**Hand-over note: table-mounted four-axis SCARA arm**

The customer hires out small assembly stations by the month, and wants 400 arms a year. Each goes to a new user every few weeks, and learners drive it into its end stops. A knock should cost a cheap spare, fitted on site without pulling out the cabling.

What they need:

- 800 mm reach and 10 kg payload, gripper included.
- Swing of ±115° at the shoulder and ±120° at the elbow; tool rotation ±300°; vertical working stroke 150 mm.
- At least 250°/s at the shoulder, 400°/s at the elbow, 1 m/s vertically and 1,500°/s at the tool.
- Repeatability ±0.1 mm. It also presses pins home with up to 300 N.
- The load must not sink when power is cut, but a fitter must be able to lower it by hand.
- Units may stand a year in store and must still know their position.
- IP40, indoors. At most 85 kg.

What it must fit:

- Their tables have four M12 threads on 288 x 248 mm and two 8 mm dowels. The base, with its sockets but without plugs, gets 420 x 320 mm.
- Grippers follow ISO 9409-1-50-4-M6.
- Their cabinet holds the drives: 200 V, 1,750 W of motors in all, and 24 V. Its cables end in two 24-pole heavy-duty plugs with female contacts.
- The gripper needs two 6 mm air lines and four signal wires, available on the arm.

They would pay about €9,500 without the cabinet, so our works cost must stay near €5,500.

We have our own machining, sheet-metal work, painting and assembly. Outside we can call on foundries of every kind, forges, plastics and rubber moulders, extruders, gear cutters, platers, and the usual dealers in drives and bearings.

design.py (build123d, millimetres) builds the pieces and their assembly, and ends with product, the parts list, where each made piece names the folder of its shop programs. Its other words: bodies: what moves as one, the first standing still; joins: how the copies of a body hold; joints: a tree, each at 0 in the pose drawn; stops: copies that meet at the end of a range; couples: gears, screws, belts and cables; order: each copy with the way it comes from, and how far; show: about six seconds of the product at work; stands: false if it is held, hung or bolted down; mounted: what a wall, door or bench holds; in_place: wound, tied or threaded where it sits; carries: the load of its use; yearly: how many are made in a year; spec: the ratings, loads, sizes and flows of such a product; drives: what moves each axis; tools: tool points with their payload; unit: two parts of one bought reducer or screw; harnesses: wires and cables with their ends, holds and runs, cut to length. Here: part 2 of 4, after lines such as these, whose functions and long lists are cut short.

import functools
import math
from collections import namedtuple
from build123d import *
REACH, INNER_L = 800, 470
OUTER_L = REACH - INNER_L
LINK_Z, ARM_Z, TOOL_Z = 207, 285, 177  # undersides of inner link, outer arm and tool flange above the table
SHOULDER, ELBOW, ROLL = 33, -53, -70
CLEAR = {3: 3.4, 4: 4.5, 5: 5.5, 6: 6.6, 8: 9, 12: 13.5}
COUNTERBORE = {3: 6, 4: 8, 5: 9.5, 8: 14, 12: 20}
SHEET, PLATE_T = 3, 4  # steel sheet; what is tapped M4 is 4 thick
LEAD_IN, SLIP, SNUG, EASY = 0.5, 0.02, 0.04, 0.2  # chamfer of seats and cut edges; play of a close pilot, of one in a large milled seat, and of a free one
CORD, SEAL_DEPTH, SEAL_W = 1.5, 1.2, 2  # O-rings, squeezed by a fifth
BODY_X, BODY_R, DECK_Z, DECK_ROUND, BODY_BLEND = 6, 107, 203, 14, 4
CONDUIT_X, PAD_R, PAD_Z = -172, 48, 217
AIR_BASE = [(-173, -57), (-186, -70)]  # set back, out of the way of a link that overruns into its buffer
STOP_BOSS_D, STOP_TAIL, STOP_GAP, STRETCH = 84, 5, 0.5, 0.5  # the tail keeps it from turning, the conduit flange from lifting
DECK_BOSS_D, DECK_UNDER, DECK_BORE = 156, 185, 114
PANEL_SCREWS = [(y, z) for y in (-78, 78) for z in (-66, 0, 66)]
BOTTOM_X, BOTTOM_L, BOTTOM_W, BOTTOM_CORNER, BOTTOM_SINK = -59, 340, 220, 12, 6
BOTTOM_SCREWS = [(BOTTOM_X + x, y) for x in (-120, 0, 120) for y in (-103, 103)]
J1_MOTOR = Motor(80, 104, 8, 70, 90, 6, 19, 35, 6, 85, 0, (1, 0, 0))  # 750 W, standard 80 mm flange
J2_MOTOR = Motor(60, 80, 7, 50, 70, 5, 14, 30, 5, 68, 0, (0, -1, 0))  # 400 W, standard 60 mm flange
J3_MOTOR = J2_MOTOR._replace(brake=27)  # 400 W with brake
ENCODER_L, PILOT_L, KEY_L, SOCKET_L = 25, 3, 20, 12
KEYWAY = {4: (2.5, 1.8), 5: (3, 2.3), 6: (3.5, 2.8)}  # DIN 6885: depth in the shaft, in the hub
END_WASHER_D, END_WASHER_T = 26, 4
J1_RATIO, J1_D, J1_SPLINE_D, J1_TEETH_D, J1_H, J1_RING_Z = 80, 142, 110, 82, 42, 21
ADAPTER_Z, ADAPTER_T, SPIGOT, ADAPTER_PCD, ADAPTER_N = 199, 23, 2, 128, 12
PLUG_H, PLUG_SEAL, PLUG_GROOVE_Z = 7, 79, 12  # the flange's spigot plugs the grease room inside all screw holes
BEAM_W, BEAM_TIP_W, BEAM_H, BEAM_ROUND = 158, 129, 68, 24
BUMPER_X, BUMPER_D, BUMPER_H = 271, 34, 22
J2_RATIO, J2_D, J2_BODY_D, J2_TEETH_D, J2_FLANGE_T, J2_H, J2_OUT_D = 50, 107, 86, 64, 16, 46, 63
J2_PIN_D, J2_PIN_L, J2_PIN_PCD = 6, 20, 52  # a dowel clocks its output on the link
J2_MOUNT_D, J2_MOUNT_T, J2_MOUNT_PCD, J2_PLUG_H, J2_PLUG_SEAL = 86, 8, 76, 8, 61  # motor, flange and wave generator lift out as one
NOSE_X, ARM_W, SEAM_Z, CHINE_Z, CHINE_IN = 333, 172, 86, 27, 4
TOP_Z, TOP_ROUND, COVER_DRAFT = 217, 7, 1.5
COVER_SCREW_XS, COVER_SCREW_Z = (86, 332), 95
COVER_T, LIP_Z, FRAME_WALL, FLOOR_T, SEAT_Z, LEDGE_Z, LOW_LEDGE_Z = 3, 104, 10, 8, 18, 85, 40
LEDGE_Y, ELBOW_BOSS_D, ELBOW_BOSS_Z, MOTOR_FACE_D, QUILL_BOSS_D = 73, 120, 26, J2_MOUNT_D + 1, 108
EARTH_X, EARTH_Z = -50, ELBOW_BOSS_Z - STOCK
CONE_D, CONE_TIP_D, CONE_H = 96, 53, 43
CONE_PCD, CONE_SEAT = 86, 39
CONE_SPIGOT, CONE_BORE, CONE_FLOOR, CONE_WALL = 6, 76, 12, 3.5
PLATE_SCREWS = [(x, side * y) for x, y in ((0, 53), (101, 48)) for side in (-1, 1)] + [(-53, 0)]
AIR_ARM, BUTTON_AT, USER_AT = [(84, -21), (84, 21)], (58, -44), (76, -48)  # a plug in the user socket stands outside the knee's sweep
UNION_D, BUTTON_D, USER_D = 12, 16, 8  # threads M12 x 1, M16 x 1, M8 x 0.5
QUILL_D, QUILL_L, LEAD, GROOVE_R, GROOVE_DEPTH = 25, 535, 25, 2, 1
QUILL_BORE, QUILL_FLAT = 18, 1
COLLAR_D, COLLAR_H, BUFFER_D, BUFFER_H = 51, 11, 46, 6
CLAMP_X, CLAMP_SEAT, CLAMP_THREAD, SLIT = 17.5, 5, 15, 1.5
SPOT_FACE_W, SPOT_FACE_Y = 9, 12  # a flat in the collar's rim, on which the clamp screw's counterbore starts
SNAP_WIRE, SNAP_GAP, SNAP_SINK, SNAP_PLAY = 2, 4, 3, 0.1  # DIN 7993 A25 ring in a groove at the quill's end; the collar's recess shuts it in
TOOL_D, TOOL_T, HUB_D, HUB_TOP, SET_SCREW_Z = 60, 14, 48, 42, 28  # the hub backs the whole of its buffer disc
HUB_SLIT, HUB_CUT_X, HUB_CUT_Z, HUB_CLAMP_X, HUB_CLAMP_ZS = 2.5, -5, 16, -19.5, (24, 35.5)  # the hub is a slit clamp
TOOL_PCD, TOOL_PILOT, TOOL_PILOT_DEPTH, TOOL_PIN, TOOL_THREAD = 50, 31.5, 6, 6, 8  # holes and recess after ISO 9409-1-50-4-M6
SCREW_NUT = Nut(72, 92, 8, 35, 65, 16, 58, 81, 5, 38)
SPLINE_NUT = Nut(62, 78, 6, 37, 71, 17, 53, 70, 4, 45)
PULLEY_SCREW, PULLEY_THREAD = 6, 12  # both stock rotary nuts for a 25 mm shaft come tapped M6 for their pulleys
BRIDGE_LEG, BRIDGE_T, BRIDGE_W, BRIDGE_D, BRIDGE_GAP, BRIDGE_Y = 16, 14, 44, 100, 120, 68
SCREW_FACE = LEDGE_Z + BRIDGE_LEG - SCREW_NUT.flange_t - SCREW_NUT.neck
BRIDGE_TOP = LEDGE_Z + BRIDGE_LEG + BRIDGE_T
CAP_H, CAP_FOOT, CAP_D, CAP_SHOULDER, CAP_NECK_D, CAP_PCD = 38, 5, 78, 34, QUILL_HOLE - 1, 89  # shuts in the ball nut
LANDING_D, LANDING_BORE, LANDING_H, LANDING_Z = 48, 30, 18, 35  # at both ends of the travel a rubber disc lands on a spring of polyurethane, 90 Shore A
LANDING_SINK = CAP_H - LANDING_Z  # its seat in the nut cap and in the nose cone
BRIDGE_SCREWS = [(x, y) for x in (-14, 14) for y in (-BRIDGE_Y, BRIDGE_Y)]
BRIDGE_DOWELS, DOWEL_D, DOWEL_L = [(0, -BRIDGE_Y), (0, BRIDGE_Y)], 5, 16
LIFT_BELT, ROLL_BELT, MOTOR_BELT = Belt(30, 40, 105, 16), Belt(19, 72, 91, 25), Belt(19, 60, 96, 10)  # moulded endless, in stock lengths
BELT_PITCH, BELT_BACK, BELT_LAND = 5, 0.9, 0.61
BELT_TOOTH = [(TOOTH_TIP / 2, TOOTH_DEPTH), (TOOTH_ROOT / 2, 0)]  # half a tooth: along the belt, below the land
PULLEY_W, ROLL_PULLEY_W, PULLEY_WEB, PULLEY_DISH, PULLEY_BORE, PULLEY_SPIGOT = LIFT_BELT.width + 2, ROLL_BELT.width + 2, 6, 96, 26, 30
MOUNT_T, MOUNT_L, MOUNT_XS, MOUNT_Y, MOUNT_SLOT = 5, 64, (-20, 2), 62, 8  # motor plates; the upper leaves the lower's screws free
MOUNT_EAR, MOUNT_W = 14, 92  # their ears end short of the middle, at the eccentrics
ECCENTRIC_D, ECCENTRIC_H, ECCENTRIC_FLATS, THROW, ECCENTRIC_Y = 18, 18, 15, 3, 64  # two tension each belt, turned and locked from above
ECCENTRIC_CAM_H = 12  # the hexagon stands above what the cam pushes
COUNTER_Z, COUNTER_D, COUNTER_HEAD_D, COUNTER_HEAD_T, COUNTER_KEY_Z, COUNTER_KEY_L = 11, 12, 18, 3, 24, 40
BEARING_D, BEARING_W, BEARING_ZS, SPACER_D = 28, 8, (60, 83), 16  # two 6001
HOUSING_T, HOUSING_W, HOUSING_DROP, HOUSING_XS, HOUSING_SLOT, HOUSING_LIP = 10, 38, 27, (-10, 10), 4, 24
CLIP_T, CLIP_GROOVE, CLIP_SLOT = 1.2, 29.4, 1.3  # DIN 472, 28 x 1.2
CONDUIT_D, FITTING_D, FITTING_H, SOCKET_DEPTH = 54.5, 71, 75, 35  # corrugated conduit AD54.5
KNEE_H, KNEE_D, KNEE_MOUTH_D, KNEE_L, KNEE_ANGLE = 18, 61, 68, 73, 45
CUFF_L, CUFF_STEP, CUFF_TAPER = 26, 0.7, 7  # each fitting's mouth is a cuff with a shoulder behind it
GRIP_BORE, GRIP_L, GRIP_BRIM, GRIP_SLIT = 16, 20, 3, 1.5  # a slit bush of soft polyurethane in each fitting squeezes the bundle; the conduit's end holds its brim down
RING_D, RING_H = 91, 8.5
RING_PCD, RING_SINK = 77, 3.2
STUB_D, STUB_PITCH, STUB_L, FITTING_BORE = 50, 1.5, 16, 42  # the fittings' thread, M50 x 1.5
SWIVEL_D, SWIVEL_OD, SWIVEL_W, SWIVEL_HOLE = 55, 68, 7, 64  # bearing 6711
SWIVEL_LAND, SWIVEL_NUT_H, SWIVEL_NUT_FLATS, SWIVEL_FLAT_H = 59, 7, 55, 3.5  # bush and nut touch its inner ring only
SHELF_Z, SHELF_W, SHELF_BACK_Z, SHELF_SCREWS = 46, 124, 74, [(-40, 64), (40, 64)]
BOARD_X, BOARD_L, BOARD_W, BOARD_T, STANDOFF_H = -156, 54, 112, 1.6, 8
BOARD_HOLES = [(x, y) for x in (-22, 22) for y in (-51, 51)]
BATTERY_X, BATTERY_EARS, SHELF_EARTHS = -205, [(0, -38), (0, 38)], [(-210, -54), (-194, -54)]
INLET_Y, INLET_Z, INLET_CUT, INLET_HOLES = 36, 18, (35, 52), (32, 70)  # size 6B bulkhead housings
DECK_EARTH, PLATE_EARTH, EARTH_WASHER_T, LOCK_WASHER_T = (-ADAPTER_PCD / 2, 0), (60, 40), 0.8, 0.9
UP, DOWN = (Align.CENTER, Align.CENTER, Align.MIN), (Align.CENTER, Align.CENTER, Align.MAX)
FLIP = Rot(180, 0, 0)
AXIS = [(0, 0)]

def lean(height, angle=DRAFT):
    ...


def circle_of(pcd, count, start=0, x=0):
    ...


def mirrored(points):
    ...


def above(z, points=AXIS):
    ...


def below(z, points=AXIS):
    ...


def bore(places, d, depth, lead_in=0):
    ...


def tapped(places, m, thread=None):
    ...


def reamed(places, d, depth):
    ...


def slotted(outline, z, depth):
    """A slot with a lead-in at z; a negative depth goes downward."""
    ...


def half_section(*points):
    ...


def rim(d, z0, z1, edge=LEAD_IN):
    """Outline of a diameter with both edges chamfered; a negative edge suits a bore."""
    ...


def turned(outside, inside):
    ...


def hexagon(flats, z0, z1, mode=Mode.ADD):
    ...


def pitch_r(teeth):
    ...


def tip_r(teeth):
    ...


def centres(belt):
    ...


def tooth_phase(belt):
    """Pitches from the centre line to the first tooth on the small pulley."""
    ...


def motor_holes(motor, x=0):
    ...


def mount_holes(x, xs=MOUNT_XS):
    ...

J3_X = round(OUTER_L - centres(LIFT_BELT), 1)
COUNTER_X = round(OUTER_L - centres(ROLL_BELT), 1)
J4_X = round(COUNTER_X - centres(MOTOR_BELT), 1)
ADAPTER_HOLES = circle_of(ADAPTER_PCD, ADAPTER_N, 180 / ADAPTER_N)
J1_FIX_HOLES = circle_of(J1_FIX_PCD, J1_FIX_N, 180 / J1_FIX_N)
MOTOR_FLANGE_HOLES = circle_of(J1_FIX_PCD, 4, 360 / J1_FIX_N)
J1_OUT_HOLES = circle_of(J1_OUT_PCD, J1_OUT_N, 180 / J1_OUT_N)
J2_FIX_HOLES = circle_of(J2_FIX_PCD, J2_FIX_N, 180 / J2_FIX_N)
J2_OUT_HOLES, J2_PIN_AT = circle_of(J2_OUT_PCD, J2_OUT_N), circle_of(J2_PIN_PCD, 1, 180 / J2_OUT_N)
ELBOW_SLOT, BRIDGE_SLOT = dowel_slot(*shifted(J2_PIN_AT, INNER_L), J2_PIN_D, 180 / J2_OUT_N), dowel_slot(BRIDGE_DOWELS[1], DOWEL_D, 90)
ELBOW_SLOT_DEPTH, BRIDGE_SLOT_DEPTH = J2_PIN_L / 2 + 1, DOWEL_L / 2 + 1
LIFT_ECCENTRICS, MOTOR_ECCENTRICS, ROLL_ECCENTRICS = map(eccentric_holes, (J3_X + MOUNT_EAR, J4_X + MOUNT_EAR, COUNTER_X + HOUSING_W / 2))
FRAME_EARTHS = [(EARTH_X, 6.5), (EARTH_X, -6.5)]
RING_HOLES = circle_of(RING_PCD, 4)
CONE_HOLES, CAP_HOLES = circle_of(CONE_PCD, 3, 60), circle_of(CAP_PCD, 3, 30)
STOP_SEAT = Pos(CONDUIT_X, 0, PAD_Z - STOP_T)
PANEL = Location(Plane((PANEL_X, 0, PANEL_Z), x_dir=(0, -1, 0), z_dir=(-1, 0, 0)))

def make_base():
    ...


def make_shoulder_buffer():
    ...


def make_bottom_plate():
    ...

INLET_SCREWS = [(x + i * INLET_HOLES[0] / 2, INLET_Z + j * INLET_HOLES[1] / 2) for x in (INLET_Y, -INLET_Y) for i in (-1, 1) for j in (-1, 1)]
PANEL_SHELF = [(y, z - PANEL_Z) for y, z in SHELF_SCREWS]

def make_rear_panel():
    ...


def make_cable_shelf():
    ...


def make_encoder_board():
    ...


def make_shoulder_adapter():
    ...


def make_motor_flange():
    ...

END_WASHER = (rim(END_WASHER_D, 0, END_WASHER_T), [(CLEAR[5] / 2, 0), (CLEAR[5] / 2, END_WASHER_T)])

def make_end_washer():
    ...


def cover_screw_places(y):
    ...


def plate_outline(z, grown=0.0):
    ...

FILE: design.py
def make_connector_plate():
    with BuildPart() as plate:
        extrude(plate_outline(0), amount=PLATE_T)
        for points, d in ((AXIS, SWIVEL_HOLE), (RING_HOLES, 3), (PLATE_SCREWS, CLEAR[3]), ([PLATE_EARTH], 4), (AIR_ARM, UNION_D + 0.3),
                          ([BUTTON_AT], BUTTON_D + 0.3), ([USER_AT], USER_D + 0.3)):
            bore(below(0, points), d, PLATE_T)
    return plate.part


CONDUIT_FLANGE = (rim(RING_D, 0, RING_H, 1), [(SWIVEL_OD / 2 + LEAD_IN, 0), (SWIVEL_OD / 2, LEAD_IN), (SWIVEL_OD / 2, SWIVEL_W), (SWIVEL_HOLE / 2, SWIVEL_W), (SWIVEL_HOLE / 2, RING_H)])
FITTING_Z = RING_H + 0.5
SWIVEL_NUT = (rim(SWIVEL_LAND, 0, SWIVEL_NUT_H, 0.3), [(STUB_D / 2, 0), (STUB_D / 2, SWIVEL_NUT_H)])
JOURNAL_L = SWIVEL_W - 0.5  # short of the bearing, so that the nut clamps its inner ring
SWIVEL_BUSH_L = JOURNAL_L + FITTING_Z - SWIVEL_W
SWIVEL_BUSH = ([*rim(SWIVEL_D, 0, JOURNAL_L)[:2], (SWIVEL_D / 2, JOURNAL_L), *rim(SWIVEL_LAND, JOURNAL_L, SWIVEL_BUSH_L, 0.3)], rim(STUB_D + EASY, 0, SWIVEL_BUSH_L, -0.3))


def make_conduit_flange():
    with BuildPart() as flange:
        turned(*CONDUIT_FLANGE)
        bore(below(0, RING_HOLES), CLEAR[3], RING_H)
        bore(above(RING_H, RING_HOLES), COUNTERBORE[3], RING_SINK)
    return flange.part


def make_swivel_bush():
    with BuildPart() as bush:
        turned(*SWIVEL_BUSH)
    return bush.part


CABLE_BUSH = ([*rim(FITTING_BORE + STRETCH, 0, GRIP_L, 1)[:2], ((FITTING_BORE + STRETCH) / 2, GRIP_L - GRIP_BRIM), *rim(CONDUIT_D - 0.5, GRIP_L - GRIP_BRIM, GRIP_L)],
              rim(GRIP_BORE, 0, GRIP_L, -1.5))


def make_cable_bush():
    with BuildPart() as bush:
        turned(*CABLE_BUSH)
        Box(CONDUIT_D, GRIP_SLIT, GRIP_L, align=(Align.MIN, Align.CENTER, Align.MIN), mode=Mode.SUBTRACT)
    return bush.part


def make_swivel_nut():
    with BuildPart() as nut:
        turned(*SWIVEL_NUT)
        with PolarLocations(SWIVEL_NUT_FLATS / 2, 2):
            Box(5, SWIVEL_LAND, SWIVEL_FLAT_H, align=(Align.MIN, Align.CENTER, Align.MIN), mode=Mode.SUBTRACT)
    return nut.part


# ================================================================ lift and roll
def make_motor_plate():
    with BuildPart() as plate:
        with BuildSketch() as plan:
            Rectangle(MOUNT_L, MOUNT_W)
            with Locations((MOUNT_EAR, 0)):
                Rectangle(MOUNT_L / 2 + MOUNT_EAR, 2 * LEDGE_Y - 2, align=(Align.MAX, Align.CENTER))
            fillet(plan.vertices(), 2)
            Circle(J3_MOTOR.pilot / 2 + 0.15, mode=Mode.SUBTRACT)
            with Locations(*mount_holes(0)):
                SlotCenterToCenter(MOUNT_SLOT, CLEAR[5], mode=Mode.SUBTRACT)
        extrude(amount=MOUNT_T)
        bore(below(0, motor_holes(J3_MOTOR)), J3_MOTOR.screw, MOUNT_T)
    return plate.part


ECCENTRIC_HOLE, ECCENTRIC_BORE = [(THROW, 0)], 5.2


def make_belt_eccentric():
    with BuildPart() as eccentric:
        Cylinder(ECCENTRIC_D / 2, ECCENTRIC_CAM_H, align=UP)
        hexagon(ECCENTRIC_FLATS, ECCENTRIC_CAM_H, ECCENTRIC_H)
        bore(below(0, ECCENTRIC_HOLE), ECCENTRIC_BORE, ECCENTRIC_H)
    return eccentric.part


BEARING_TOP = BEARING_ZS[1] + BEARING_W
BEARING_FLOOR, CLIP_Z = BEARING_ZS[0] - LEDGE_Z, BEARING_TOP - LEDGE_Z + 0.1
HOUSING_PLAN, HOUSING_BOSS = (HOUSING_W, 2 * LEDGE_Y - 2, 5), HOUSING_W - 2


def make_countershaft_housing():
    with BuildPart() as housing:
        with BuildSketch():
            RectangleRounded(*HOUSING_PLAN)
            with Locations(*mount_holes(0, HOUSING_XS)):
                SlotCenterToCenter(HOUSING_SLOT, 6, mode=Mode.SUBTRACT)
        extrude(amount=HOUSING_T)
        Cylinder(HOUSING_BOSS / 2, HOUSING_DROP, align=DOWN)
        bore(above(HOUSING_T), HOUSING_LIP, HOUSING_T + HOUSING_DROP)
        bore(above(HOUSING_T), BEARING_D, HOUSING_T - BEARING_FLOOR, LEAD_IN)
        bore(below(CLIP_Z), CLIP_GROOVE, CLIP_SLOT)
    return housing.part


COUNTER_L = BEARING_TOP - COUNTER_Z - 1  # short of the stack, so that its screw clamps pulleys and inner rings
COUNTERSHAFT = [*rim(COUNTER_HEAD_D, 0, COUNTER_HEAD_T)[:2], (COUNTER_HEAD_D / 2, COUNTER_HEAD_T), (COUNTER_D / 2, COUNTER_HEAD_T), *rim(COUNTER_D, 0, COUNTER_L)[2:]]
SPACER_H = BEARING_ZS[1] - BEARING_ZS[0] - BEARING_W
INNER_SPACER = (rim(SPACER_D, 0, SPACER_H, 0.3), [(COUNTER_D / 2 + 0.1, 0), (COUNTER_D / 2 + 0.1, SPACER_H)])
SHAFT_WASHER = (rim(SPACER_D, 0, END_WASHER_T, 0.3), END_WASHER[1])
OUTER_SPACER = (rim(BEARING_D - 0.1, 0, SPACER_H, 0.3), [(HOUSING_LIP / 2, 0), (HOUSING_LIP / 2, SPACER_H)])


def key_seat(shaft, key, length, z):
    with BuildSketch(Plane.YZ.offset(shaft / 2 - KEYWAY[key][0])) as seat:
        with Locations((0, z)):
            SlotOverall(length, key, rotation=90)
    extrude(seat.sketch, amount=key, mode=Mode.SUBTRACT)


def make_countershaft():
    with BuildPart() as shaft:
        turned(COUNTERSHAFT, [(0, 0), (0, COUNTER_L)])
        tapped(above(COUNTER_L), 5)
        key_seat(COUNTER_D, 4, COUNTER_KEY_L, COUNTER_KEY_Z)
    return shaft.part


def make_countershaft_washer():
    with BuildPart() as washer:
        turned(*SHAFT_WASHER)
    return washer.part


def make_inner_spacer():
    with BuildPart() as spacer:
        turned(*INNER_SPACER)
    return spacer.part


def make_outer_spacer():
    with BuildPart() as spacer:
        turned(*OUTER_SPACER)
    return spacer.part


def grooves(teeth, z, width, phase=0):
    with BuildSketch(Plane.XY.offset(z)) as gaps:
        with PolarLocations(tip_r(teeth), teeth, 180 + 360 * phase / teeth):
            Polygon(*[(-depth, u) for u, depth in BELT_TOOTH[::-1]], *[(-depth, -u) for u, depth in BELT_TOOTH], align=None)
    extrude(gaps.sketch, amount=width, mode=Mode.SUBTRACT)


LIFT_DISH, LIFT_WEB_Z = 50, 6  # the screws' heads lie in this recess, clear of the roll pulley's
ROLL_RELIEF_D, ROLL_RELIEF_H, ROLL_WEB_Z = 84, 5, 12  # the relief clears the spline nut's flange screws
ROLL_PULLEY = (rim(2 * tip_r(ROLL_BELT.large), 0, ROLL_PULLEY_W),
               [(ROLL_RELIEF_D / 2, 0), (ROLL_RELIEF_D / 2, ROLL_RELIEF_H), *rim(SPLINE_NUT.rotor, ROLL_RELIEF_H, ROLL_WEB_Z, -LEAD_IN)[:2], (SPLINE_NUT.rotor / 2, ROLL_WEB_Z),
                (PULLEY_SPIGOT / 2, ROLL_WEB_Z), (PULLEY_SPIGOT / 2, ROLL_WEB_Z + PULLEY_WEB), (PULLEY_DISH / 2, ROLL_WEB_Z + PULLEY_WEB), (PULLEY_DISH / 2, ROLL_PULLEY_W)])
LIFT_PULLEY = ([*rim(2 * tip_r(LIFT_BELT.large), 0, PULLEY_W), ((PULLEY_SPIGOT - SLIP) / 2, PULLEY_W), *rim(PULLEY_SPIGOT - SLIP, 0, PULLEY_W + SPIGOT)[2:]],
               [(LIFT_DISH / 2, 0), (LIFT_DISH / 2, LIFT_WEB_Z), (PULLEY_BORE / 2, LIFT_WEB_Z), (PULLEY_BORE / 2, PULLEY_W + SPIGOT)])


def make_roll_pulley():
    with BuildPart() as pulley:
        turned(*ROLL_PULLEY)
        grooves(ROLL_BELT.large, 0, ROLL_PULLEY_W)
        bore(below(0, circle_of(SPLINE_NUT.pulley_pcd, 6)), CLEAR[PULLEY_SCREW], ROLL_PULLEY_W)
    return pulley.part


def make_lift_pulley():
    with BuildPart() as pulley:
        turned(*LIFT_PULLEY)
        grooves(LIFT_BELT.large, 0, PULLEY_W)
        bore(below(0, circle_of(SCREW_NUT.pulley_pcd, 6)), CLEAR[PULLEY_SCREW], PULLEY_W)
    return pulley.part


def bridge_outline():
    with BuildSketch() as plan:
        RectangleRounded(BRIDGE_W, 2 * LEDGE_Y, 6)
        Circle(BRIDGE_D / 2)
        fillet([v for v in plan.vertices() if abs(abs(v.X) - BRIDGE_W / 2) < 0.01 and abs(v.Y) < BRIDGE_D / 2], 12)
    return plan.sketch


def make_nut_bridge():
    top = BRIDGE_LEG + BRIDGE_T
    with BuildPart() as bridge:
        extrude(bridge_outline(), amount=top)
        Box(2 * BRIDGE_D, BRIDGE_GAP, BRIDGE_LEG, align=UP, mode=Mode.SUBTRACT)
        bore(below(BRIDGE_LEG), SCREW_NUT.body, BRIDGE_T, LEAD_IN)
        bore(below(0, circle_of(SCREW_NUT.pcd, 6)), SCREW_NUT.screw, top)
        bore(below(0, BRIDGE_SCREWS), CLEAR[5], top)
        bore(below(0, BRIDGE_DOWELS[:1]), DOWEL_D, top)
        slotted(BRIDGE_SLOT, 0, BRIDGE_SLOT_DEPTH)
        bore(below(0, CAP_HOLES), 4, top)
    return bridge.part


CAP_SEAT_R, CAP_ROOM_R = (SCREW_NUT.body + EASY) / 2, SCREW_NUT.rotor / 2 + 2
CAP_SEAT_Z, CAP_ROOM_Z = (SCREW_FACE + z + 2 - BRIDGE_TOP for z in (SCREW_NUT.neck + SCREW_NUT.ring_l, SCREW_NUT.length))
NUT_CAP = ([*rim(BRIDGE_D - 2, 0, CAP_FOOT), (CAP_D / 2, CAP_FOOT), *rim(CAP_D, 0, CAP_SHOULDER)[2:], (CAP_NECK_D / 2, CAP_SHOULDER), *rim(CAP_NECK_D, 0, CAP_H)[2:]],
           [*rim(2 * CAP_SEAT_R, 0, CAP_H, -LEAD_IN)[:2], (CAP_SEAT_R, CAP_SEAT_Z), (CAP_ROOM_R, CAP_SEAT_Z), (CAP_ROOM_R, CAP_ROOM_Z), (PULLEY_BORE / 2, CAP_ROOM_Z),
            (PULLEY_BORE / 2, LANDING_Z), (LANDING_D / 2, LANDING_Z), *rim(LANDING_D, 0, CAP_H, -LEAD_IN)[2:]])
LANDING = (rim(LANDING_D - EASY, 0, LANDING_H), [(LANDING_BORE / 2, 0), (LANDING_BORE / 2, LANDING_H)])


def make_nut_cap():
    with BuildPart() as cap:
        turned(*NUT_CAP)
        bore(below(0, CAP_HOLES), CLEAR[4], CAP_FOOT)
    return cap.part


def make_landing_buffer():
    with BuildPart() as buffer:
        turned(*LANDING)
    return buffer.part


CONE_SLOPE = (CONE_D - CONE_TIP_D) / 2 / CONE_H
CONE_FLOOR_R = CONE_TIP_D / 2 + CONE_FLOOR * CONE_SLOPE - CONE_WALL
CONE = ([(CONE_TIP_D / 2, 0), ((CONE_D - EASY) / 2, CONE_H), *rim(CONE_D - EASY, 0, CONE_H + CONE_SPIGOT)[2:]],
        [*rim(LANDING_D, 0, CONE_H, -LEAD_IN)[:2], (LANDING_D / 2, LANDING_SINK), (PULLEY_BORE / 2, LANDING_SINK),
         (PULLEY_BORE / 2, CONE_FLOOR), (CONE_FLOOR_R, CONE_FLOOR), (CONE_BORE / 2, CONE_FLOOR + (CONE_BORE / 2 - CONE_FLOOR_R) / CONE_SLOPE), (CONE_BORE / 2, CONE_H + CONE_SPIGOT)])
SNAP_ROOM_D, SNAP_FLOOR = QUILL_D + SNAP_WIRE + SNAP_PLAY, COLLAR_H - SNAP_SINK - SNAP_WIRE / 2
COLLAR = (rim(COLLAR_D, 0, COLLAR_H),
          [*rim(QUILL_D, 0, COLLAR_H, -LEAD_IN)[:2], (QUILL_D / 2, SNAP_FLOOR), (SNAP_ROOM_D / 2, SNAP_FLOOR), *rim(SNAP_ROOM_D, 0, COLLAR_H, -LEAD_IN)[2:]])
TOOL_FLANGE = ([*rim(TOOL_D, 0, TOOL_T, 1), (HUB_D / 2, TOOL_T), *rim(HUB_D, 0, HUB_TOP, 1)[2:]],
               [*rim(TOOL_PILOT, 0, TOOL_T, -LEAD_IN)[:2], (TOOL_PILOT / 2, TOOL_PILOT_DEPTH), (QUILL_BORE / 2, TOOL_PILOT_DEPTH), (QUILL_BORE / 2, TOOL_T), (QUILL_D / 2, TOOL_T), *rim(QUILL_D, 0, HUB_TOP, -LEAD_IN)[2:]])
TOOL_HOLES, TOOL_PIN_AT = circle_of(TOOL_PCD, 4, 45), circle_of(TOOL_PCD, 1)


def make_nose_cone():
    with BuildPart() as cone:
        turned(*CONE)
        bore(below(0, CONE_HOLES), CLEAR[3], CONE_H + CONE_SPIGOT)
        bore(below(0, CONE_HOLES), COUNTERBORE[3], CONE_SEAT)
        # at the roll's zero this notch stands over the slit of the tool flange
        Box(CONE_D, HUB_SLIT, HUB_SLIT, align=(Align.MAX, Align.CENTER, Align.MIN), mode=Mode.SUBTRACT)
    return cone.part


def make_buffer_disc():
    with BuildPart() as buffer:
        Cylinder(BUFFER_D / 2, BUFFER_H, align=UP)
        bore(below(0), PULLEY_BORE, BUFFER_H)
    return buffer.part


CLAMP = Pos(CLAMP_X, -CLAMP_SEAT, COLLAR_H / 2) * Rot(90, 0, 0)


def spot_face():
    """Seen along the clamp screw, from the middle of the bore; it runs out of the rim."""
    with BuildSketch() as plan:
        SlotCenterPoint((COLLAR_D / 2, 0), (CLAMP_X, 0), SPOT_FACE_W)
    return plan.sketch


def make_stop_collar():
    with BuildPart() as collar:
        turned(*COLLAR)
        Box(COLLAR_D, SLIT, COLLAR_H, align=(Align.MIN, Align.CENTER, Align.MIN), mode=Mode.SUBTRACT)
        extrude(Pos(0, -SPOT_FACE_Y, COLLAR_H / 2) * Rot(90, 0, 0) * spot_face(), amount=COLLAR_D / 2, mode=Mode.SUBTRACT)
        bore([CLAMP * FLIP], COUNTERBORE[4], COLLAR_D)
        bore([CLAMP], CLEAR[4], CLAMP_SEAT)
        tapped([CLAMP], 4, CLAMP_THREAD)
    return collar.part


def set_screw_places(r):
    return [Rot(0, 0, turn) * Pos(r, 0, SET_SCREW_Z) * Rot(0, 90, 0) for turn in (0, 90)]


HUB_CLAMPS = [Pos(HUB_CLAMP_X, CLAMP_SEAT, z) * Rot(-90, 0, 0) for z in HUB_CLAMP_ZS]


def make_tool_flange():
    """Two screws draw the hub's jaws onto the quill; the set screws on its flats clock the flange and keep it from dropping."""
    with BuildPart() as flange:
        turned(*TOOL_FLANGE)
        tapped(below(0, TOOL_HOLES), 6, TOOL_THREAD)
        reamed(below(0, TOOL_PIN_AT), TOOL_PIN, TOOL_PIN)
        bore(set_screw_places(HUB_D / 2), 8, HUB_D / 2)
        with Locations((HUB_CUT_X, 0, HUB_CUT_Z)):
            Box(HUB_D, HUB_D, SLIT, align=(Align.MAX, Align.CENTER, Align.MIN), mode=Mode.SUBTRACT)
            Box(HUB_D, HUB_SLIT, HUB_TOP, align=(Align.MAX, Align.CENTER, Align.MIN), mode=Mode.SUBTRACT)
        bore([place * FLIP for place in HUB_CLAMPS], COUNTERBORE[5], HUB_D)
        bore(HUB_CLAMPS, CLEAR[5], CLAMP_SEAT)
        bore(HUB_CLAMPS, 5, HUB_D)
    return flange.part


# ================================================================ bought drive units
# Gear teeth, windings, rollers, lip seals and the wave generators' Oldham couplings are left out of them
def motor_section(motor, z0, z1):
    with BuildSketch(Plane.XY.offset(z0)) as section:
        Rectangle(motor.square, motor.square)
        with PolarLocations(motor.pcd / 2 + 6, 4, 45):
            Circle(motor.screw + 6, mode=Mode.SUBTRACT)
    extrude(section.sketch, amount=z1 - z0)


def motor_socket(motor, encoder):
    """Mouth of the power or encoder socket; z is the way the plug comes out."""
    z = -motor.stack - motor.brake - ENCODER_L / 2 if encoder else 14 - motor.stack
    y = 0 if motor.mouth[1] else -8 if encoder else 8
    middle = Vector(motor.square / 2 + SOCKET_L / 2, y, z)
    return Location(Plane(middle + Vector(motor.mouth) * SOCKET_L / 2, x_dir=(0, 0, 1) if motor.mouth[1] else (0, 1, 0), z_dir=motor.mouth))


def socket_block(place, width, height, depth):
    with Locations(place):
        Box(width + 2.5, SOCKET_L, SOCKET_L, align=DOWN)
        Box(width, height, depth, align=DOWN, mode=Mode.SUBTRACT)


def make_motor_stator(motor):
    with BuildPart() as stator:
        with BuildSketch():
            Rectangle(motor.square, motor.square)
            Circle(motor.corner / 2, mode=Mode.INTERSECT)
        extrude(amount=-motor.flange)
        motor_section(motor, -motor.stack, -motor.flange)
        turned(rim(motor.pilot - SLIP, -1, PILOT_L), [(0, -1), (0, PILOT_L)])
        bore(above(0, motor_holes(motor)), CLEAR[motor.screw], motor.flange)
        bore(above(PILOT_L), motor.shaft + 1.1, motor.stack + PILOT_L)
        bore(above(-12), motor.square / 2 + 1, motor.stack - 22)
        socket_block(motor_socket(motor, False), 14 if motor.brake else 10, 10, 9)
    return stator.part


def make_motor_brake(motor):
    with BuildPart() as brake:
        motor_section(motor, -motor.stack - motor.brake, -motor.stack)
        bore(above(-motor.stack), motor.shaft + 2, motor.brake)
        bore(above(-motor.stack - 5.8), 42, 3.4)
    return brake.part


def make_motor_encoder(motor):
    top = -motor.stack - motor.brake
    with BuildPart() as encoder:
        motor_section(motor, top - ENCODER_L, top)
        chamfer(encoder.edges().group_by(Axis.Z)[0], 2)
        bore(above(top), 36, 14)
        socket_block(motor_socket(motor, True), 13.2, 7.2, 6)
    return encoder.part


def key_place(motor):
    return Pos(motor.shaft / 2 - KEYWAY[motor.key][0], 0, motor.shaft_l - 2 - KEY_L / 2)


def make_motor_rotor(motor):
    tail = -motor.stack - motor.brake - 8
    with BuildPart() as rotor:
        turned([(motor.shaft / 2 + 0.5, tail), (motor.shaft / 2 + 0.5, PILOT_L + 1), (motor.shaft / 2 - 0.005, PILOT_L + 1), *rim(motor.shaft - 0.01, 0, motor.shaft_l)[2:]], [(0, tail), (0, motor.shaft_l)])
        with Locations((0, 0, -12.1)):
            Cylinder(motor.square / 4, motor.stack - 22.2, align=DOWN)  # magnets
        with Locations((0, 0, tail)):
            Cylinder(15, 1.5, align=UP)  # code disc
        if motor.brake:
            with Locations((0, 0, -motor.stack - 6)):
                Cylinder(20, 3, align=DOWN)  # brake disc
        key_seat(motor.shaft, motor.key, KEY_L, key_place(motor).position.Z)
        bore(above(motor.shaft_l), 5, 12)
    return rotor.part


def keyed_bore(shaft, key):
    Cylinder(shaft / 2, 200, mode=Mode.SUBTRACT)
    Box(shaft / 2 + KEYWAY[key][1], key, 200, align=(Align.MIN, Align.CENTER, Align.CENTER), mode=Mode.SUBTRACT)


def make_wave_generator(motor, teeth_d, width, overhang=0):
    """Cam and thin ball bearing, in the motor's coordinates; the hub stops on the shaft's shoulder. A cam that overhangs the shaft has the end washer sunk in it."""
    end, r = motor.shaft_l + 0.5 + overhang, teeth_d / 2 - 1.3
    with BuildPart() as cam:
        turned([(16, PILOT_L + 1), (16, end - width), (r, end - width), (r, end), (r - 2, end), (r - 2, end - width / 2), (r - 8, end - width / 2), (r - 8, end)], [(0, PILOT_L + 1), (0, end)])
        with Locations((0, 0, end - width / 2)):
            with PolarLocations(r - 5, 23):
                Sphere(2.8)
        keyed_bore(motor.shaft, motor.key)
        if overhang:
            bore(above(end), END_WASHER_D + 1, overhang, LEAD_IN)
    return cam.part


def rollers(r, z, size=4):
    """Outline of a crossed roller track at radius r."""
    return [(r, z - size), (r + size, z), (r, z + size)]


def seal_groove(place, inside):
    with BuildSketch(Plane(place)) as groove:
        Circle(inside / 2 + SEAL_W)
        Circle(inside / 2, mode=Mode.SUBTRACT)
    extrude(groove.sketch, amount=-SEAL_DEPTH, mode=Mode.SUBTRACT)


J1_LOW_SEAL, J1_TOP_SEAL, J2_SEAL, HAT_T = 87, 116, 80, 3


def make_shoulder_circular_spline():
    r, top = (J1_SPLINE_D - SLIP) / 2, J1_H - HAT_T - 1
    with BuildPart() as ring:
        turned([(r - LEAD_IN, 0), (r, LEAD_IN), *rollers(r, 30), (r, top)], [(J1_TEETH_D / 2, 0), (J1_TEETH_D / 2, 18), (J1_TEETH_D / 2 + 2, 20), (J1_TEETH_D / 2 + 2, top)])
        bore(below(0, J1_FIX_HOLES), 5, 13)
        seal_groove(FLIP, J1_LOW_SEAL)
    return ring.part


def make_shoulder_output_ring():
    r, top = J1_SPLINE_D / 2 + 0.05, J1_H - HAT_T
    with BuildPart() as ring:
        turned([((J1_D - SNUG) / 2, J1_RING_Z), ((J1_D - SNUG) / 2, top)], [(r, J1_RING_Z), *rollers(r, 30), (r, top)])
        bore(below(0, J1_OUT_HOLES), CLEAR[5], J1_H)
    return ring.part

def make_shoulder_flexspline():
    r, brim = J1_TEETH_D / 2 - 0.2, J1_H - HAT_T
    with BuildPart() as hat:
        turned([(r, 1), (r, brim), ((J1_D - SNUG) / 2, brim), *rim(J1_D - SNUG, 0, J1_H)[2:]], [(r - 1, 1), (r - 1, brim + 1), (J1_SPLINE_D / 2, brim + 1), (J1_SPLINE_D / 2, J1_H)])
        bore(below(0, J1_OUT_HOLES), CLEAR[5], J1_H)
        seal_groove(Pos(0, 0, J1_H), J1_TOP_SEAL)
    return hat.part


def make_elbow_circular_spline():
    r, top = J2_TEETH_D / 2, J2_H - 3
    with BuildPart() as case:
        turned([*rim(J2_D - SLIP, 0, J2_FLANGE_T), (J2_BODY_D / 2, J2_FLANGE_T), (J2_BODY_D / 2, top)], [(r, 0), (r, J2_FLANGE_T), (r + 2.05, J2_FLANGE_T + 2), *rollers(r + 2.05, 36), (r + 2.05, top)])
        bore(below(0, J2_FIX_HOLES), CLEAR[5], J2_FLANGE_T)
        seal_groove(FLIP, J2_SEAL)
    return case.part


def make_elbow_flexspline():
    r, floor = J2_TEETH_D / 2 - 0.2, 29
    with BuildPart() as cup:
        turned([(r, 1), (r, floor), (r + 2.2, floor), *rollers(r + 2.2, 36), (r + 2.2, J2_H - 3), ((J2_OUT_D - SLIP) / 2, J2_H - 3), *rim(J2_OUT_D - SLIP, 0, J2_H)[2:]],
               [(r - 1, 1), (r - 1, floor - 1), (0, floor - 1), (0, J2_H)])
        bore(above(J2_H, J2_OUT_HOLES), 8, 15)
        bore(above(J2_H, mirrored(J2_PIN_AT)), J2_PIN_D, J2_PIN_L / 2, LEAD_IN)
    return cup.part


TRACK_R = QUILL_D / 2 + GROOVE_R - GROOVE_DEPTH


def make_quill():
    with BuildPart() as turn:
        with BuildLine():
            Helix(LEAD, LEAD, TRACK_R)
        with BuildSketch(Plane.XZ):
            with Locations((TRACK_R + 0.2, 0)):
                Circle(GROOVE_R)
        sweep(is_frenet=True)
    with BuildPart() as quill:
        turned(rim(QUILL_D - 0.02, 0, QUILL_L), [(QUILL_BORE / 2, 0), (QUILL_BORE / 2, QUILL_L)])
        for k in range(2, QUILL_L // LEAD):
            add(turn.part.moved(Pos(0, 0, k * LEAD - 3) * Rot(0, 0, 160)), mode=Mode.SUBTRACT, clean=False)
        with Locations((0, 0, QUILL_L - SNAP_SINK)):
            Torus(QUILL_D / 2 + SNAP_PLAY, SNAP_WIRE / 2 + SNAP_PLAY, mode=Mode.SUBTRACT)
        with PolarLocations(TRACK_R, 4, 45):  # spline tracks
            Cylinder(GROOVE_R, QUILL_L, align=UP, mode=Mode.SUBTRACT)
        with Locations(*[Pos(0, 0, -TOOL_T) * p for p in set_screw_places(QUILL_D / 2 - QUILL_FLAT)]):
            Box(10, 12, 3, align=UP, mode=Mode.SUBTRACT)
    return quill.part


def ball_rows(nut, r):
    return [p for z in (nut.neck + 8, nut.neck + nut.ring_l - 8) for p in rollers(r, z, 2)]


def make_nut_ring(nut):
    """Flanged outer ring of a rotary nut; z runs from the pulley's face."""
    r, z0, z1 = nut.rotor / 2 + 0.03, nut.neck, nut.neck + nut.ring_l
    with BuildPart() as ring:
        turned([*rim(nut.flange, z0, z0 + nut.flange_t), ((nut.body - 0.01) / 2, z0 + nut.flange_t), *rim(nut.body - 0.01, z0, z1)[2:]], [(r, z0), *ball_rows(nut, r), (r, z1)])
        bore(below(z0, circle_of(nut.pcd, 6)), CLEAR[nut.screw], nut.flange_t)
    return ring.part


def make_nut(nut):
    r = (nut.rotor - SLIP) / 2
    with BuildPart() as body:
        ends = rim(2 * r, 0, nut.length)
        turned([*ends[:2], *ball_rows(nut, r), *ends[2:]], [(QUILL_D / 2 + 0.04, 0), (QUILL_D / 2 + 0.04, nut.length)])
        bore(below(0, circle_of(nut.pulley_pcd, 6)), PULLEY_SCREW, PULLEY_THREAD)
        if nut is SPLINE_NUT:
            with Locations((0, 0, nut.length / 2)):
                with PolarLocations(TRACK_R, 4, 45):  # rows of balls
                    Cylinder(GROOVE_R - 0.04, nut.length - 16)
        else:
            bore(below(0), PULLEY_SPIGOT, SPIGOT + 0.5, LEAD_IN)
    return body.part


Pulley = namedtuple("Pulley", "teeth width shaft key hub_d hub_l")
LIFT_PINION, MOTOR_PINION = Pulley(LIFT_BELT.small, LIFT_BELT.width, 14, 5, 35, 7), Pulley(MOTOR_BELT.small, MOTOR_BELT.width, 14, 5, 24, 8)
COUNTER_WHEEL, COUNTER_PINION = Pulley(MOTOR_BELT.large, MOTOR_BELT.width, COUNTER_D, 4, 0, 0), Pulley(ROLL_BELT.small, ROLL_BELT.width, COUNTER_D, 4, 17, 3)
CHEEK, BELT_PLAY, BORE_CHAMFER = 1, 1, 1


def hub_z(pulley):
    return pulley.width + 2 * (CHEEK + BELT_PLAY)


def hub_screw_place(pulley, r):
    return Pos(0, r, hub_z(pulley) + pulley.hub_l / 2) * Rot(-90, 0, 0)


def make_stock_pulley(pulley, phase=0):
    with BuildPart() as wheel:
        Cylinder(tip_r(pulley.teeth), hub_z(pulley), align=UP)
        grooves(pulley.teeth, CHEEK, hub_z(pulley) - 2 * CHEEK, phase)
        with Locations((0, 0, 0), (0, 0, hub_z(pulley) - CHEEK)):
            Cylinder(round(pitch_r(pulley.teeth) + 1.6, 1), CHEEK, align=UP)
        if pulley.hub_l:
            with Locations((0, 0, hub_z(pulley))):
                Cylinder(pulley.hub_d / 2, pulley.hub_l, align=UP)
        keyed_bore(pulley.shaft, pulley.key)
        bore(below(0), pulley.shaft, BORE_CHAMFER, BORE_CHAMFER)
        if pulley.shaft != COUNTER_D:
            bore([hub_screw_place(pulley, pulley.hub_d / 2)], 4, pulley.hub_d / 2)
    return wheel.part


LIFT_PINION_Z = SCREW_FACE - (PULLEY_W + hub_z(LIFT_PINION)) / 2
KEEPER_H = END_WASHER_T + LEDGE_Z + MOUNT_T - J3_MOTOR.shaft_l - LIFT_PINION_Z
KEEPER = ([*END_WASHER[0], ((LIFT_PINION.shaft - EASY) / 2, END_WASHER_T), *rim(LIFT_PINION.shaft - EASY, 0, KEEPER_H)[2:]], [(CLEAR[5] / 2, 0), (CLEAR[5] / 2, KEEPER_H)])


def make_pulley_keeper():
    """Screwed tight on the end of the lift motor's shaft, under the pulley that holds the load."""
    with BuildPart() as keeper:
        turned(*KEEPER)
    return keeper.part


def make_belt(belt):
    """The small pulley is at the origin, the large one along x; a tooth sits on the centre line at the large one."""
    r1, r2, c = pitch_r(belt.small), pitch_r(belt.large), centres(belt)
    a = math.asin((r2 - r1) / c)
    wrap, run = r1 * (math.pi / 2 - a), c * math.cos(a)

    def point(s, out):
        if s < wrap:
            return -(r1 + out) * math.cos(s / r1), (r1 + out) * math.sin(s / r1)
        if s < wrap + run:
            return (s - wrap) * math.cos(a) - (r1 + out) * math.sin(a), (s - wrap) * math.sin(a) + (r1 + out) * math.cos(a)
        t = math.pi / 2 + a - (s - wrap - run) / r2
        return c + (r2 + out) * math.cos(t), (r2 + out) * math.sin(t)

    gap = BELT_TOOTH + [(BELT_PITCH - u, depth) for u, depth in BELT_TOOTH[::-1]]
    corners = [((k + tooth_phase(belt)) * BELT_PITCH + u, depth) for k in range(-1, belt.teeth // 2) for u, depth in gap]
    half = [point(s, -BELT_LAND - depth) for s, depth in corners if s > 0]
    p, q = point(wrap, BELT_BACK), point(wrap + run, BELT_BACK)
    with BuildPart() as loop:
        with BuildSketch():
            with BuildLine():
                Line(q, p)
                ThreePointArc(p, (-r1 - BELT_BACK, 0), (p[0], -p[1]))
                Line((p[0], -p[1]), (q[0], -q[1]))
                ThreePointArc((q[0], -q[1]), (c + r2 + BELT_BACK, 0), q)
            make_face()
            Polygon(*[(x, -y) for x, y in half], *half[::-1], align=None, mode=Mode.SUBTRACT)
        extrude(amount=belt.width)
    return loop.part


# ================================================================ bought fittings and electrics
def fitting_stub():
    """The thread under a conduit fitting's flat face; z = 0 is the face that the conduit flange stands on."""
    end = FITTING_Z - STUB_L
    turned([*rim(STUB_D, end, FITTING_Z)[:2], (STUB_D / 2, FITTING_Z)], [(FITTING_BORE / 2 + 1.5, end), (FITTING_BORE / 2, end + 3), (FITTING_BORE / 2, FITTING_Z)])


def fitting_mouth(place, d):
    bore([place], CONDUIT_D + 0.1, SOCKET_DEPTH, 1.5)
    add(place * make_conduit_clip(d), mode=Mode.SUBTRACT)


STRAIGHT_MOUTH = Pos(0, 0, FITTING_Z + FITTING_H)
KNEE_MOUTH = Pos(0, 0, FITTING_Z + KNEE_H) * Rot(0, -KNEE_ANGLE, 0) * Pos(0, 0, KNEE_L)


@functools.cache
def make_conduit_clip(d):
    with BuildPart() as clip:
        with BuildSketch(Plane.XY.offset(-20)):
            Circle(d / 2 + 0.3)
            Circle(d / 2 - 3, mode=Mode.SUBTRACT)
            with Locations((0, -6)):
                Rectangle(2 * d, d, align=(Align.CENTER, Align.MIN), mode=Mode.SUBTRACT)
        extrude(amount=8)
    return clip.part


def make_straight_fitting():
    r, z, waist, top = FITTING_D / 2 - CUFF_STEP, FITTING_Z, FITTING_Z + 30, FITTING_Z + FITTING_H
    with BuildPart() as fitting:
        fitting_stub()
        turned([(r - 1, z), (r, z + 1), (r, waist - 4), (r - 2.5, waist - 1), (r - 2.5, waist + 1), (r, waist + 3), *rim(FITTING_D, top - CUFF_L, top, CUFF_STEP)], [(FITTING_BORE / 2, z), (FITTING_BORE / 2, top)])
        fitting_mouth(STRAIGHT_MOUTH, FITTING_D)
    return fitting.part


def make_knee_fitting():
    end = KNEE_MOUTH.position
    with BuildPart() as fitting:
        with BuildLine(Plane.XZ):
            FilletPolyline((0, FITTING_Z), (0, FITTING_Z + KNEE_H), (end.X, end.Z), radius=KNEE_D / 2 + 2)
        with BuildSketch(Plane.XY.offset(FITTING_Z)):
            Circle(KNEE_D / 2)
            Circle(FITTING_BORE / 2, mode=Mode.SUBTRACT)
        sweep()
        fitting_stub()
        sleeve = half_section((KNEE_D / 2 - 1, -CUFF_L - CUFF_TAPER), (KNEE_D / 2 + CUFF_STEP, -CUFF_L - CUFF_TAPER), (KNEE_MOUTH_D / 2, -CUFF_L),
                              *rim(KNEE_MOUTH_D, -CUFF_L, 0, 1)[2:], (KNEE_D / 2 - 1, 0))
        revolve(KNEE_MOUTH * sleeve, KNEE_MOUTH.z_axis)
        fitting_mouth(KNEE_MOUTH, KNEE_MOUTH_D)
    return fitting.part


def make_swivel_ring(outer):
    mid = (SWIVEL_D + SWIVEL_OD) / 4 - 0.75
    with BuildPart() as ring:
        if outer:
            turned(rim(SWIVEL_OD - 0.01, 0, SWIVEL_W), [(mid + 1.5, 0), *rollers(mid + 0.05, SWIVEL_W / 2, 2), (mid + 1.5, SWIVEL_W)])
        else:
            turned([(mid - 0.5, 0), *rollers(mid, SWIVEL_W / 2, 2), (mid - 0.5, SWIVEL_W)], rim(SWIVEL_D, 0, SWIVEL_W, -0.3))
    return ring.part


UNION_H, UNION_TAIL, BUTTON_TAIL, USER_TAIL, INLET_TAIL = 13, 18, 26, 12, 14


def make_air_union():
    with BuildPart() as union:
        turned([(5, -UNION_TAIL), (5, 2 - UNION_TAIL), (UNION_D / 2, 2 - UNION_TAIL), (UNION_D / 2, UNION_H - 3), (4, UNION_H - 3), (4, UNION_H - 2), *rim(UNION_D, UNION_H - 2, UNION_H)], [(0, -UNION_TAIL), (0, UNION_H)])
        hexagon(13, 0, 8)
        bore(above(UNION_H), 4.5, UNION_H + UNION_TAIL)
        bore(above(UNION_H) + below(-UNION_TAIL), 6.1, 13)
    return union.part


def make_button_body():
    with BuildPart() as body:
        turned([(7, -BUTTON_TAIL), (7, -15), (BUTTON_D / 2, -15), (BUTTON_D / 2, 0), (9, 0), (9, 1), (8, 2)], [(0, -BUTTON_TAIL), (0, -6.5), (7.05, -6.5), (7.05, 2)])
        with Locations(*[(x, 0, -BUTTON_TAIL) for x in (-4, 0, 4)]):  # the middle tag is the steel body's
            Box(0.5, 2.8, 5, align=DOWN)
    return body.part


def make_button_cap():
    with BuildPart() as cap:
        with Locations((0, 0, -4)):
            Cylinder(7, 13, align=UP)
        fillet(cap.edges().sort_by(Axis.Z)[-1], 3)
    return cap.part


def make_user_socket():
    with BuildPart() as socket:
        turned(rim(USER_D, -USER_TAIL, 16), [(0, -USER_TAIL), (0, 9), (2.8, 9), (2.8, 16)])
        hexagon(10, 0, 7)
        with Locations((0, 0, 9)):
            with PolarLocations(1.75, 4, 45):
                Cylinder(0.5, 5, align=UP)
    return socket.part


INLET_PINS = [(7 * (k % 4 - 1.5), 7 * (2.5 - k // 4)) for k in range(24)]
INLET_FACE, INLET_SHROUD, INLET_SINK, INLET_PIN_D, INLET_PIN_L = 22, (30, 46, 1), 10, 1.6, 8  # a male insert: the cabinet's live cable has the sockets
INLET_EARTHS, INLET_EARTH_H = [(0, 22.5), (0, -22.5)], 5  # terminals of the two leading earth contacts, which also bond the housing


def make_inlet():
    with BuildPart() as inlet:
        with BuildSketch():
            RectangleRounded(43, 80, 4)
            with GridLocations(*INLET_HOLES, 2, 2):
                Circle(CLEAR[4] / 2, mode=Mode.SUBTRACT)
        extrude(amount=4)
        with BuildSketch():
            RectangleRounded(43, 60, 5)
            RectangleRounded(37, 54, 3, mode=Mode.SUBTRACT)
        extrude(amount=27)
        with BuildSketch(Plane.XY.offset(-PLATE_T - INLET_TAIL)):  # contact insert
            RectangleRounded(34, 50, 3)
        extrude(amount=PLATE_T + INLET_TAIL + INLET_FACE)
        with BuildSketch(Plane.XY.offset(INLET_FACE)):
            RectangleRounded(*INLET_SHROUD)
        extrude(amount=-INLET_SINK, mode=Mode.SUBTRACT)
        with Locations(*above(INLET_FACE - INLET_SINK, INLET_PINS)):
            Cylinder(INLET_PIN_D / 2, INLET_PIN_L, align=UP)
        with Locations(*above(-PLATE_T - INLET_TAIL, INLET_EARTHS)):
            Box(10, 5, INLET_EARTH_H, align=DOWN)
        with Locations((0, -32, 18), (0, 32, 18)):  # pins for the hood's lever
            Cylinder(3, 5, rotation=(90, 0, 0))
    return inlet.part


BATTERY = (32, 62, 17)


def make_battery():
    with BuildPart() as pack:
        Box(*BATTERY, align=UP)
        fillet(pack.edges().filter_by(Axis.Y).group_by(Axis.Z)[-1], 6)
        with BuildSketch():
            SlotOverall(86, 10, rotation=90)
        extrude(amount=2)
        bore(below(0, BATTERY_EARS), CLEAR[3], 2)
    return pack.part


# ================================================================ standard parts
def shank(m, length):
    return [(0, -length), (0.38 * m, -length), (m / 2, 0.12 * m - length), (m / 2, 0)]


@functools.cache
def cap_screw(m, length):
    head, key = {3: (5.5, 2.5), 4: (7, 3), 5: (8.5, 4), 6: (10, 5), 8: (13, 6)}[m]
    with BuildPart() as screw:
        revolve(half_section(*shank(m, length), (head / 2, 0), *rim(head, 0, m, m / 10)[2:], (0, m)), Axis.Z)
        hexagon(key, 0.45 * m, m, Mode.SUBTRACT)
    return screw.part


@functools.cache
def button_screw(m, length):
    with BuildPart() as screw:
        with BuildSketch(Plane.XZ):
            with BuildLine():
                Polyline((0.4 * m, 0.55 * m), (0, 0.55 * m), *shank(m, length), (0.95 * m, 0), (0.95 * m, 0.08 * m))
                RadiusArc((0.95 * m, 0.08 * m), (0.4 * m, 0.55 * m), -m)
            make_face()
        revolve(axis=Axis.Z)
        hexagon({3: 2, 4: 2.5}[m], 0.2 * m, m, Mode.SUBTRACT)
    return screw.part


@functools.cache
def set_screw(m, length):
    with BuildPart() as screw:
        revolve(half_section(*shank(m, length), (0, 0)), Axis.Z)
        hexagon(m / 2, -0.4 * m, 0, Mode.SUBTRACT)
    return screw.part


@functools.cache
def lock_nut(d, flats, height):
    with BuildPart() as nut:
        hexagon(flats, -height, 0)
        bore(above(0), d, height)
    return nut.part


@functools.cache
def plain_ring(inside, outside, height, edge=0.1):
    with BuildPart() as ring:
        turned(rim(outside, 0, height, edge), [(inside / 2, 0), (inside / 2, height)])
    return ring.part


@functools.cache
def lock_washer():
    with BuildPart() as washer:
        add(plain_ring(4.1, 7.6, LOCK_WASHER_T))
        Box(5, 0.3, LOCK_WASHER_T, align=(Align.MIN, Align.CENTER, Align.MIN), mode=Mode.SUBTRACT)
    return washer.part


@functools.cache
def parallel_key(size, length):
    with BuildPart() as key:
        with BuildSketch(Plane.YZ):
            SlotOverall(length, size, rotation=90)
        extrude(amount=size)
    return key.part


@functools.cache
def dowel(d, length):
    with BuildPart() as pin:
        turned(rim(d, 0, length, d / 10), [(0, 0), (0, length)])
    return pin.part


@functools.cache
def standoff():
    with BuildPart() as post:
        revolve(half_section(*shank(3, 6), (0, 0)), Axis.Z)
        hexagon(5.5, 0, STANDOFF_H)
        bore(above(STANDOFF_H), 3, 6)
    return post.part


def o_ring(inside):
    with BuildPart() as ring:
        Torus((inside + CORD) / 2, CORD / 2)
    return ring.part


def snap_ring():
    gap = math.degrees(2 * math.asin(SNAP_GAP / QUILL_D))
    with BuildPart() as ring:
        Torus(QUILL_D / 2, SNAP_WIRE / 2, major_angle=360 - gap, rotation=(0, 0, gap / 2))
    return ring.part


def circlip():
    with BuildPart() as clip:
        with BuildSketch():
            Circle(CLIP_GROOVE / 2)
            with Locations((0, -0.6)):
                Circle(12.4, mode=Mode.SUBTRACT)
            with Locations((-4.6, -11), (4.6, -11)):
                Circle(2)
                Circle(1, mode=Mode.SUBTRACT)
            Rectangle(5.4, CLIP_GROOVE, align=(Align.CENTER, Align.MAX), mode=Mode.SUBTRACT)
        extrude(amount=CLIP_T)
    return clip.part


# ================================================================ places
def on(frame, places):
    return [frame * place for place in places]


def heading(shoulder):
    """Direction from the base's conduit fitting to the elbow."""
    x, y = circle_of(2 * INNER_L, 1, shoulder)[0]
    return math.degrees(math.atan2(y, x - CONDUIT_X))


SWING = Rot(0, 0, SHOULDER)
LINK = SWING * Pos(0, 0, LINK_Z)
KNUCKLE = SWING * Pos(INNER_L, 0, ARM_Z)
ARM = KNUCKLE * Rot(0, 0, ELBOW)
NOSE, COUNTER = ARM * Pos(OUTER_L, 0, 0), ARM * Pos(COUNTER_X, 0, 0)
SPIN = NOSE * Rot(0, 0, ROLL)
TOOL = SPIN * Pos(0, 0, TOOL_Z - ARM_Z)
QUILL_TOP = TOOL * Pos(0, 0, TOOL_T + QUILL_L - COLLAR_H)
BUMPER_AT = LINK * Pos(BUMPER_X, 0, BEAM_H)

J1_SHAFT, J2_SHAFT = Pos(0, 0, ADAPTER_Z), ARM * Pos(0, 0, SEAT_Z + J2_MOUNT_T) * FLIP
MOUNTS = [ARM * Pos(J3_X, 0, LEDGE_Z), ARM * Pos(J4_X, 0, LOW_LEDGE_Z)]
J3_SHAFT, J4_SHAFT = (mount * Pos(0, 0, MOUNT_T) * FLIP for mount in MOUNTS)
J1_CASE, J2_CASE, J3_CASE, J4_CASE = J1_SHAFT * Rot(0, 0, 180), J2_SHAFT, J3_SHAFT * Rot(0, 0, -90), J4_SHAFT * Rot(0, 0, -90)
SHAFT_ENDS = [J1_SHAFT * Pos(0, 0, J1_MOTOR.shaft_l + 0.5), J2_SHAFT * Pos(0, 0, J2_MOTOR.shaft_l + 0.5)]
WHEEL_Z = COUNTER_Z + COUNTER_HEAD_T
PINION_Z = WHEEL_Z + hub_z(COUNTER_WHEEL) + COUNTER_WHEEL.hub_l
LIFT_HUB, MOTOR_HUB = ARM * Pos(J3_X, 0, LIFT_PINION_Z), ARM * Pos(J4_X, 0, WHEEL_Z)
IN_CHEEKS, IN_GROOVE = Pos(0, 0, CHEEK + BELT_PLAY), Pos(0, 0, SEAL_DEPTH / 2)
HUB_SCREWS = [hub * hub_screw_place(pulley, pulley.shaft / 2 + 6) for hub, pulley in ((LIFT_HUB, LIFT_PINION), (MOTOR_HUB, MOTOR_PINION))]
MOUNT_SEATS = [seat for mount in MOUNTS for seat in on(mount, above(MOUNT_T, mount_holes(0)))]
HOUSING_SEATS = on(COUNTER, above(LEDGE_Z + HOUSING_T, mount_holes(0, HOUSING_XS)))
ECCENTRICS = [ARM * Pos(x, y, z) * Rot(0, 0, math.copysign(90, y))
              for holes, z in ((LIFT_ECCENTRICS, LEDGE_Z), (MOTOR_ECCENTRICS, LOW_LEDGE_Z), (ROLL_ECCENTRICS, LEDGE_Z)) for x, y in holes]
COVER_SCREWS = on(ARM, cover_screw_places(ARM_W / 2 - lean(COVER_SCREW_Z - SEAM_Z - 3.8, COVER_DRAFT)))
TOOL_SCREWS = on(TOOL, set_screw_places(QUILL_D / 2 - QUILL_FLAT + 12))

SWIVELS = [Pos(CONDUIT_X, 0, PAD_Z), ARM * Pos(0, 0, TOP_Z)]
STRAIGHT, KNEE = (Pos(swivel.position) * Rot(0, 0, heading(SHOULDER)) for swivel in SWIVELS)
GRIPS = [mouth * Pos(0, 0, GRIP_BRIM - SOCKET_DEPTH - GRIP_L) for mouth in (STRAIGHT * STRAIGHT_MOUTH, KNEE * KNEE_MOUTH)]
BUTTON = ARM * Pos(*BUTTON_AT, TOP_Z)
ARM_UNIONS, BASE_UNIONS = on(ARM, above(TOP_Z, AIR_ARM)), above(DECK_Z, AIR_BASE)
USER_SOCKETS = [PANEL * Pos(0, INLET_Z, PLATE_T), ARM * Pos(*USER_AT, TOP_Z)]
POWER_INLET, ENCODER_INLET = PANEL * Pos(INLET_Y, INLET_Z, PLATE_T), PANEL * Pos(-INLET_Y, INLET_Z, PLATE_T)
SHELF_TOP = SHELF_Z + PLATE_T
BOARD, BATTERY_AT = Pos(BOARD_X, 0, SHELF_TOP + STANDOFF_H), Pos(BATTERY_X, 0, SHELF_TOP)
EARTHS = above(SHELF_TOP, SHELF_EARTHS) + below(DECK_UNDER, [DECK_EARTH]) + on(ARM, above(EARTH_Z, FRAME_EARTHS) + below(TOP_Z - PLATE_T, [PLATE_EARTH]))
EARTH_HEADS = [place * Pos(0, 0, EARTH_WASHER_T + LOCK_WASHER_T) for place in EARTHS]
BEHIND = Pos(0, 0, -PLATE_T)


def motor_screws(shaft, motor):
    return on(shaft, below(-motor.flange, motor_holes(motor)))


if __name__ == "__main__":
    motor_plate, end_washer, conduit_flange, swivel_nut = make_motor_plate(), make_end_washer(), make_conduit_flange(), make_swivel_nut()
    outer_ring, inner_ring, swivel_bush, eccentric = make_swivel_ring(True), make_swivel_ring(False), make_swivel_bush(), make_belt_eccentric()
    air_union, user_socket, inlet, cable_bush = make_air_union(), make_user_socket(), make_inlet(), make_cable_bush()
    landing_buffer, buffer_disc = make_landing_buffer(), make_buffer_disc()
    assembly = Compound(children=[
        Location() * make_base(),  # Base-1
        STOP_SEAT * make_shoulder_buffer(),  # Shoulder buffer-1
        Pos(BOTTOM_X, 0, BOTTOM_SINK - SHEET) * make_bottom_plate(),  # Bottom plate-1
        *[place * button_screw(4, 10) for place in below(BOTTOM_SINK - SHEET, BOTTOM_SCREWS)],  # Bottom screw
        PANEL * make_rear_panel(),  # Rear panel-1
        *[place * button_screw(4, 12) for place in on(PANEL, above(PLATE_T, PANEL_SCREWS))],  # Panel screw
        Location() * make_cable_shelf(),  # Cable shelf-1
        *[place * button_screw(4, 8) for place in on(PANEL, above(PLATE_T, PANEL_SHELF))],  # Shelf screw
        *[place * inlet for place in (POWER_INLET, ENCODER_INLET)],  # Inlet
        *[place * cap_screw(4, 8) for place in on(PANEL, above(PLATE_T + 4, INLET_SCREWS))],  # Inlet screw
        *[place * standoff() for place in on(BOARD, above(-STANDOFF_H, BOARD_HOLES))],  # Standoff
        BOARD * make_encoder_board(),  # Encoder board-1
        *[place * button_screw(3, 6) for place in on(BOARD, above(BOARD_T, BOARD_HOLES))],  # Board screw
        BATTERY_AT * make_battery(),  # Battery-1
        *[place * button_screw(3, 6) for place in on(BATTERY_AT, above(2, BATTERY_EARS))],  # Battery screw
        *[place * plain_ring(4.3, 9, EARTH_WASHER_T) for place in EARTHS],  # Earth washer
        *[place * Pos(0, 0, EARTH_WASHER_T) * lock_washer() for place in EARTHS],  # Earth lock washer
        *[place * cap_screw(4, 8) for place in EARTH_HEADS[:-1]],  # Earth screw
        EARTH_HEADS[-1] * cap_screw(4, 6),  # Plate earth screw-1

        J1_SHAFT * make_shoulder_adapter(),  # Shoulder adapter-1
        *[place * cap_screw(6, 25) for place in below(DECK_UNDER, ADAPTER_HOLES)],  # Adapter screw
        J1_SHAFT * make_motor_flange(),  # Motor flange-1
        J1_SHAFT * Pos(0, 0, PLUG_GROOVE_Z + SEAL_W / 2) * o_ring(PLUG_SEAL),  # Flange O-ring-1
        J1_SHAFT * IN_GROOVE * o_ring(J1_MOTOR.pilot),  # Shoulder pilot O-ring-1
        *[place * cap_screw(5, 16) for place in on(J1_SHAFT, below(0, MOTOR_FLANGE_HOLES))],  # Motor flange screw
        J1_CASE * make_motor_stator(J1_MOTOR),  # Shoulder motor-1
        J1_CASE * make_motor_encoder(J1_MOTOR),  # Shoulder encoder-1
        J1_SHAFT * make_motor_rotor(J1_MOTOR),  # Shoulder rotor-1
        *[place * cap_screw(6, 16) for place in motor_screws(J1_SHAFT, J1_MOTOR)],  # Shoulder motor screw
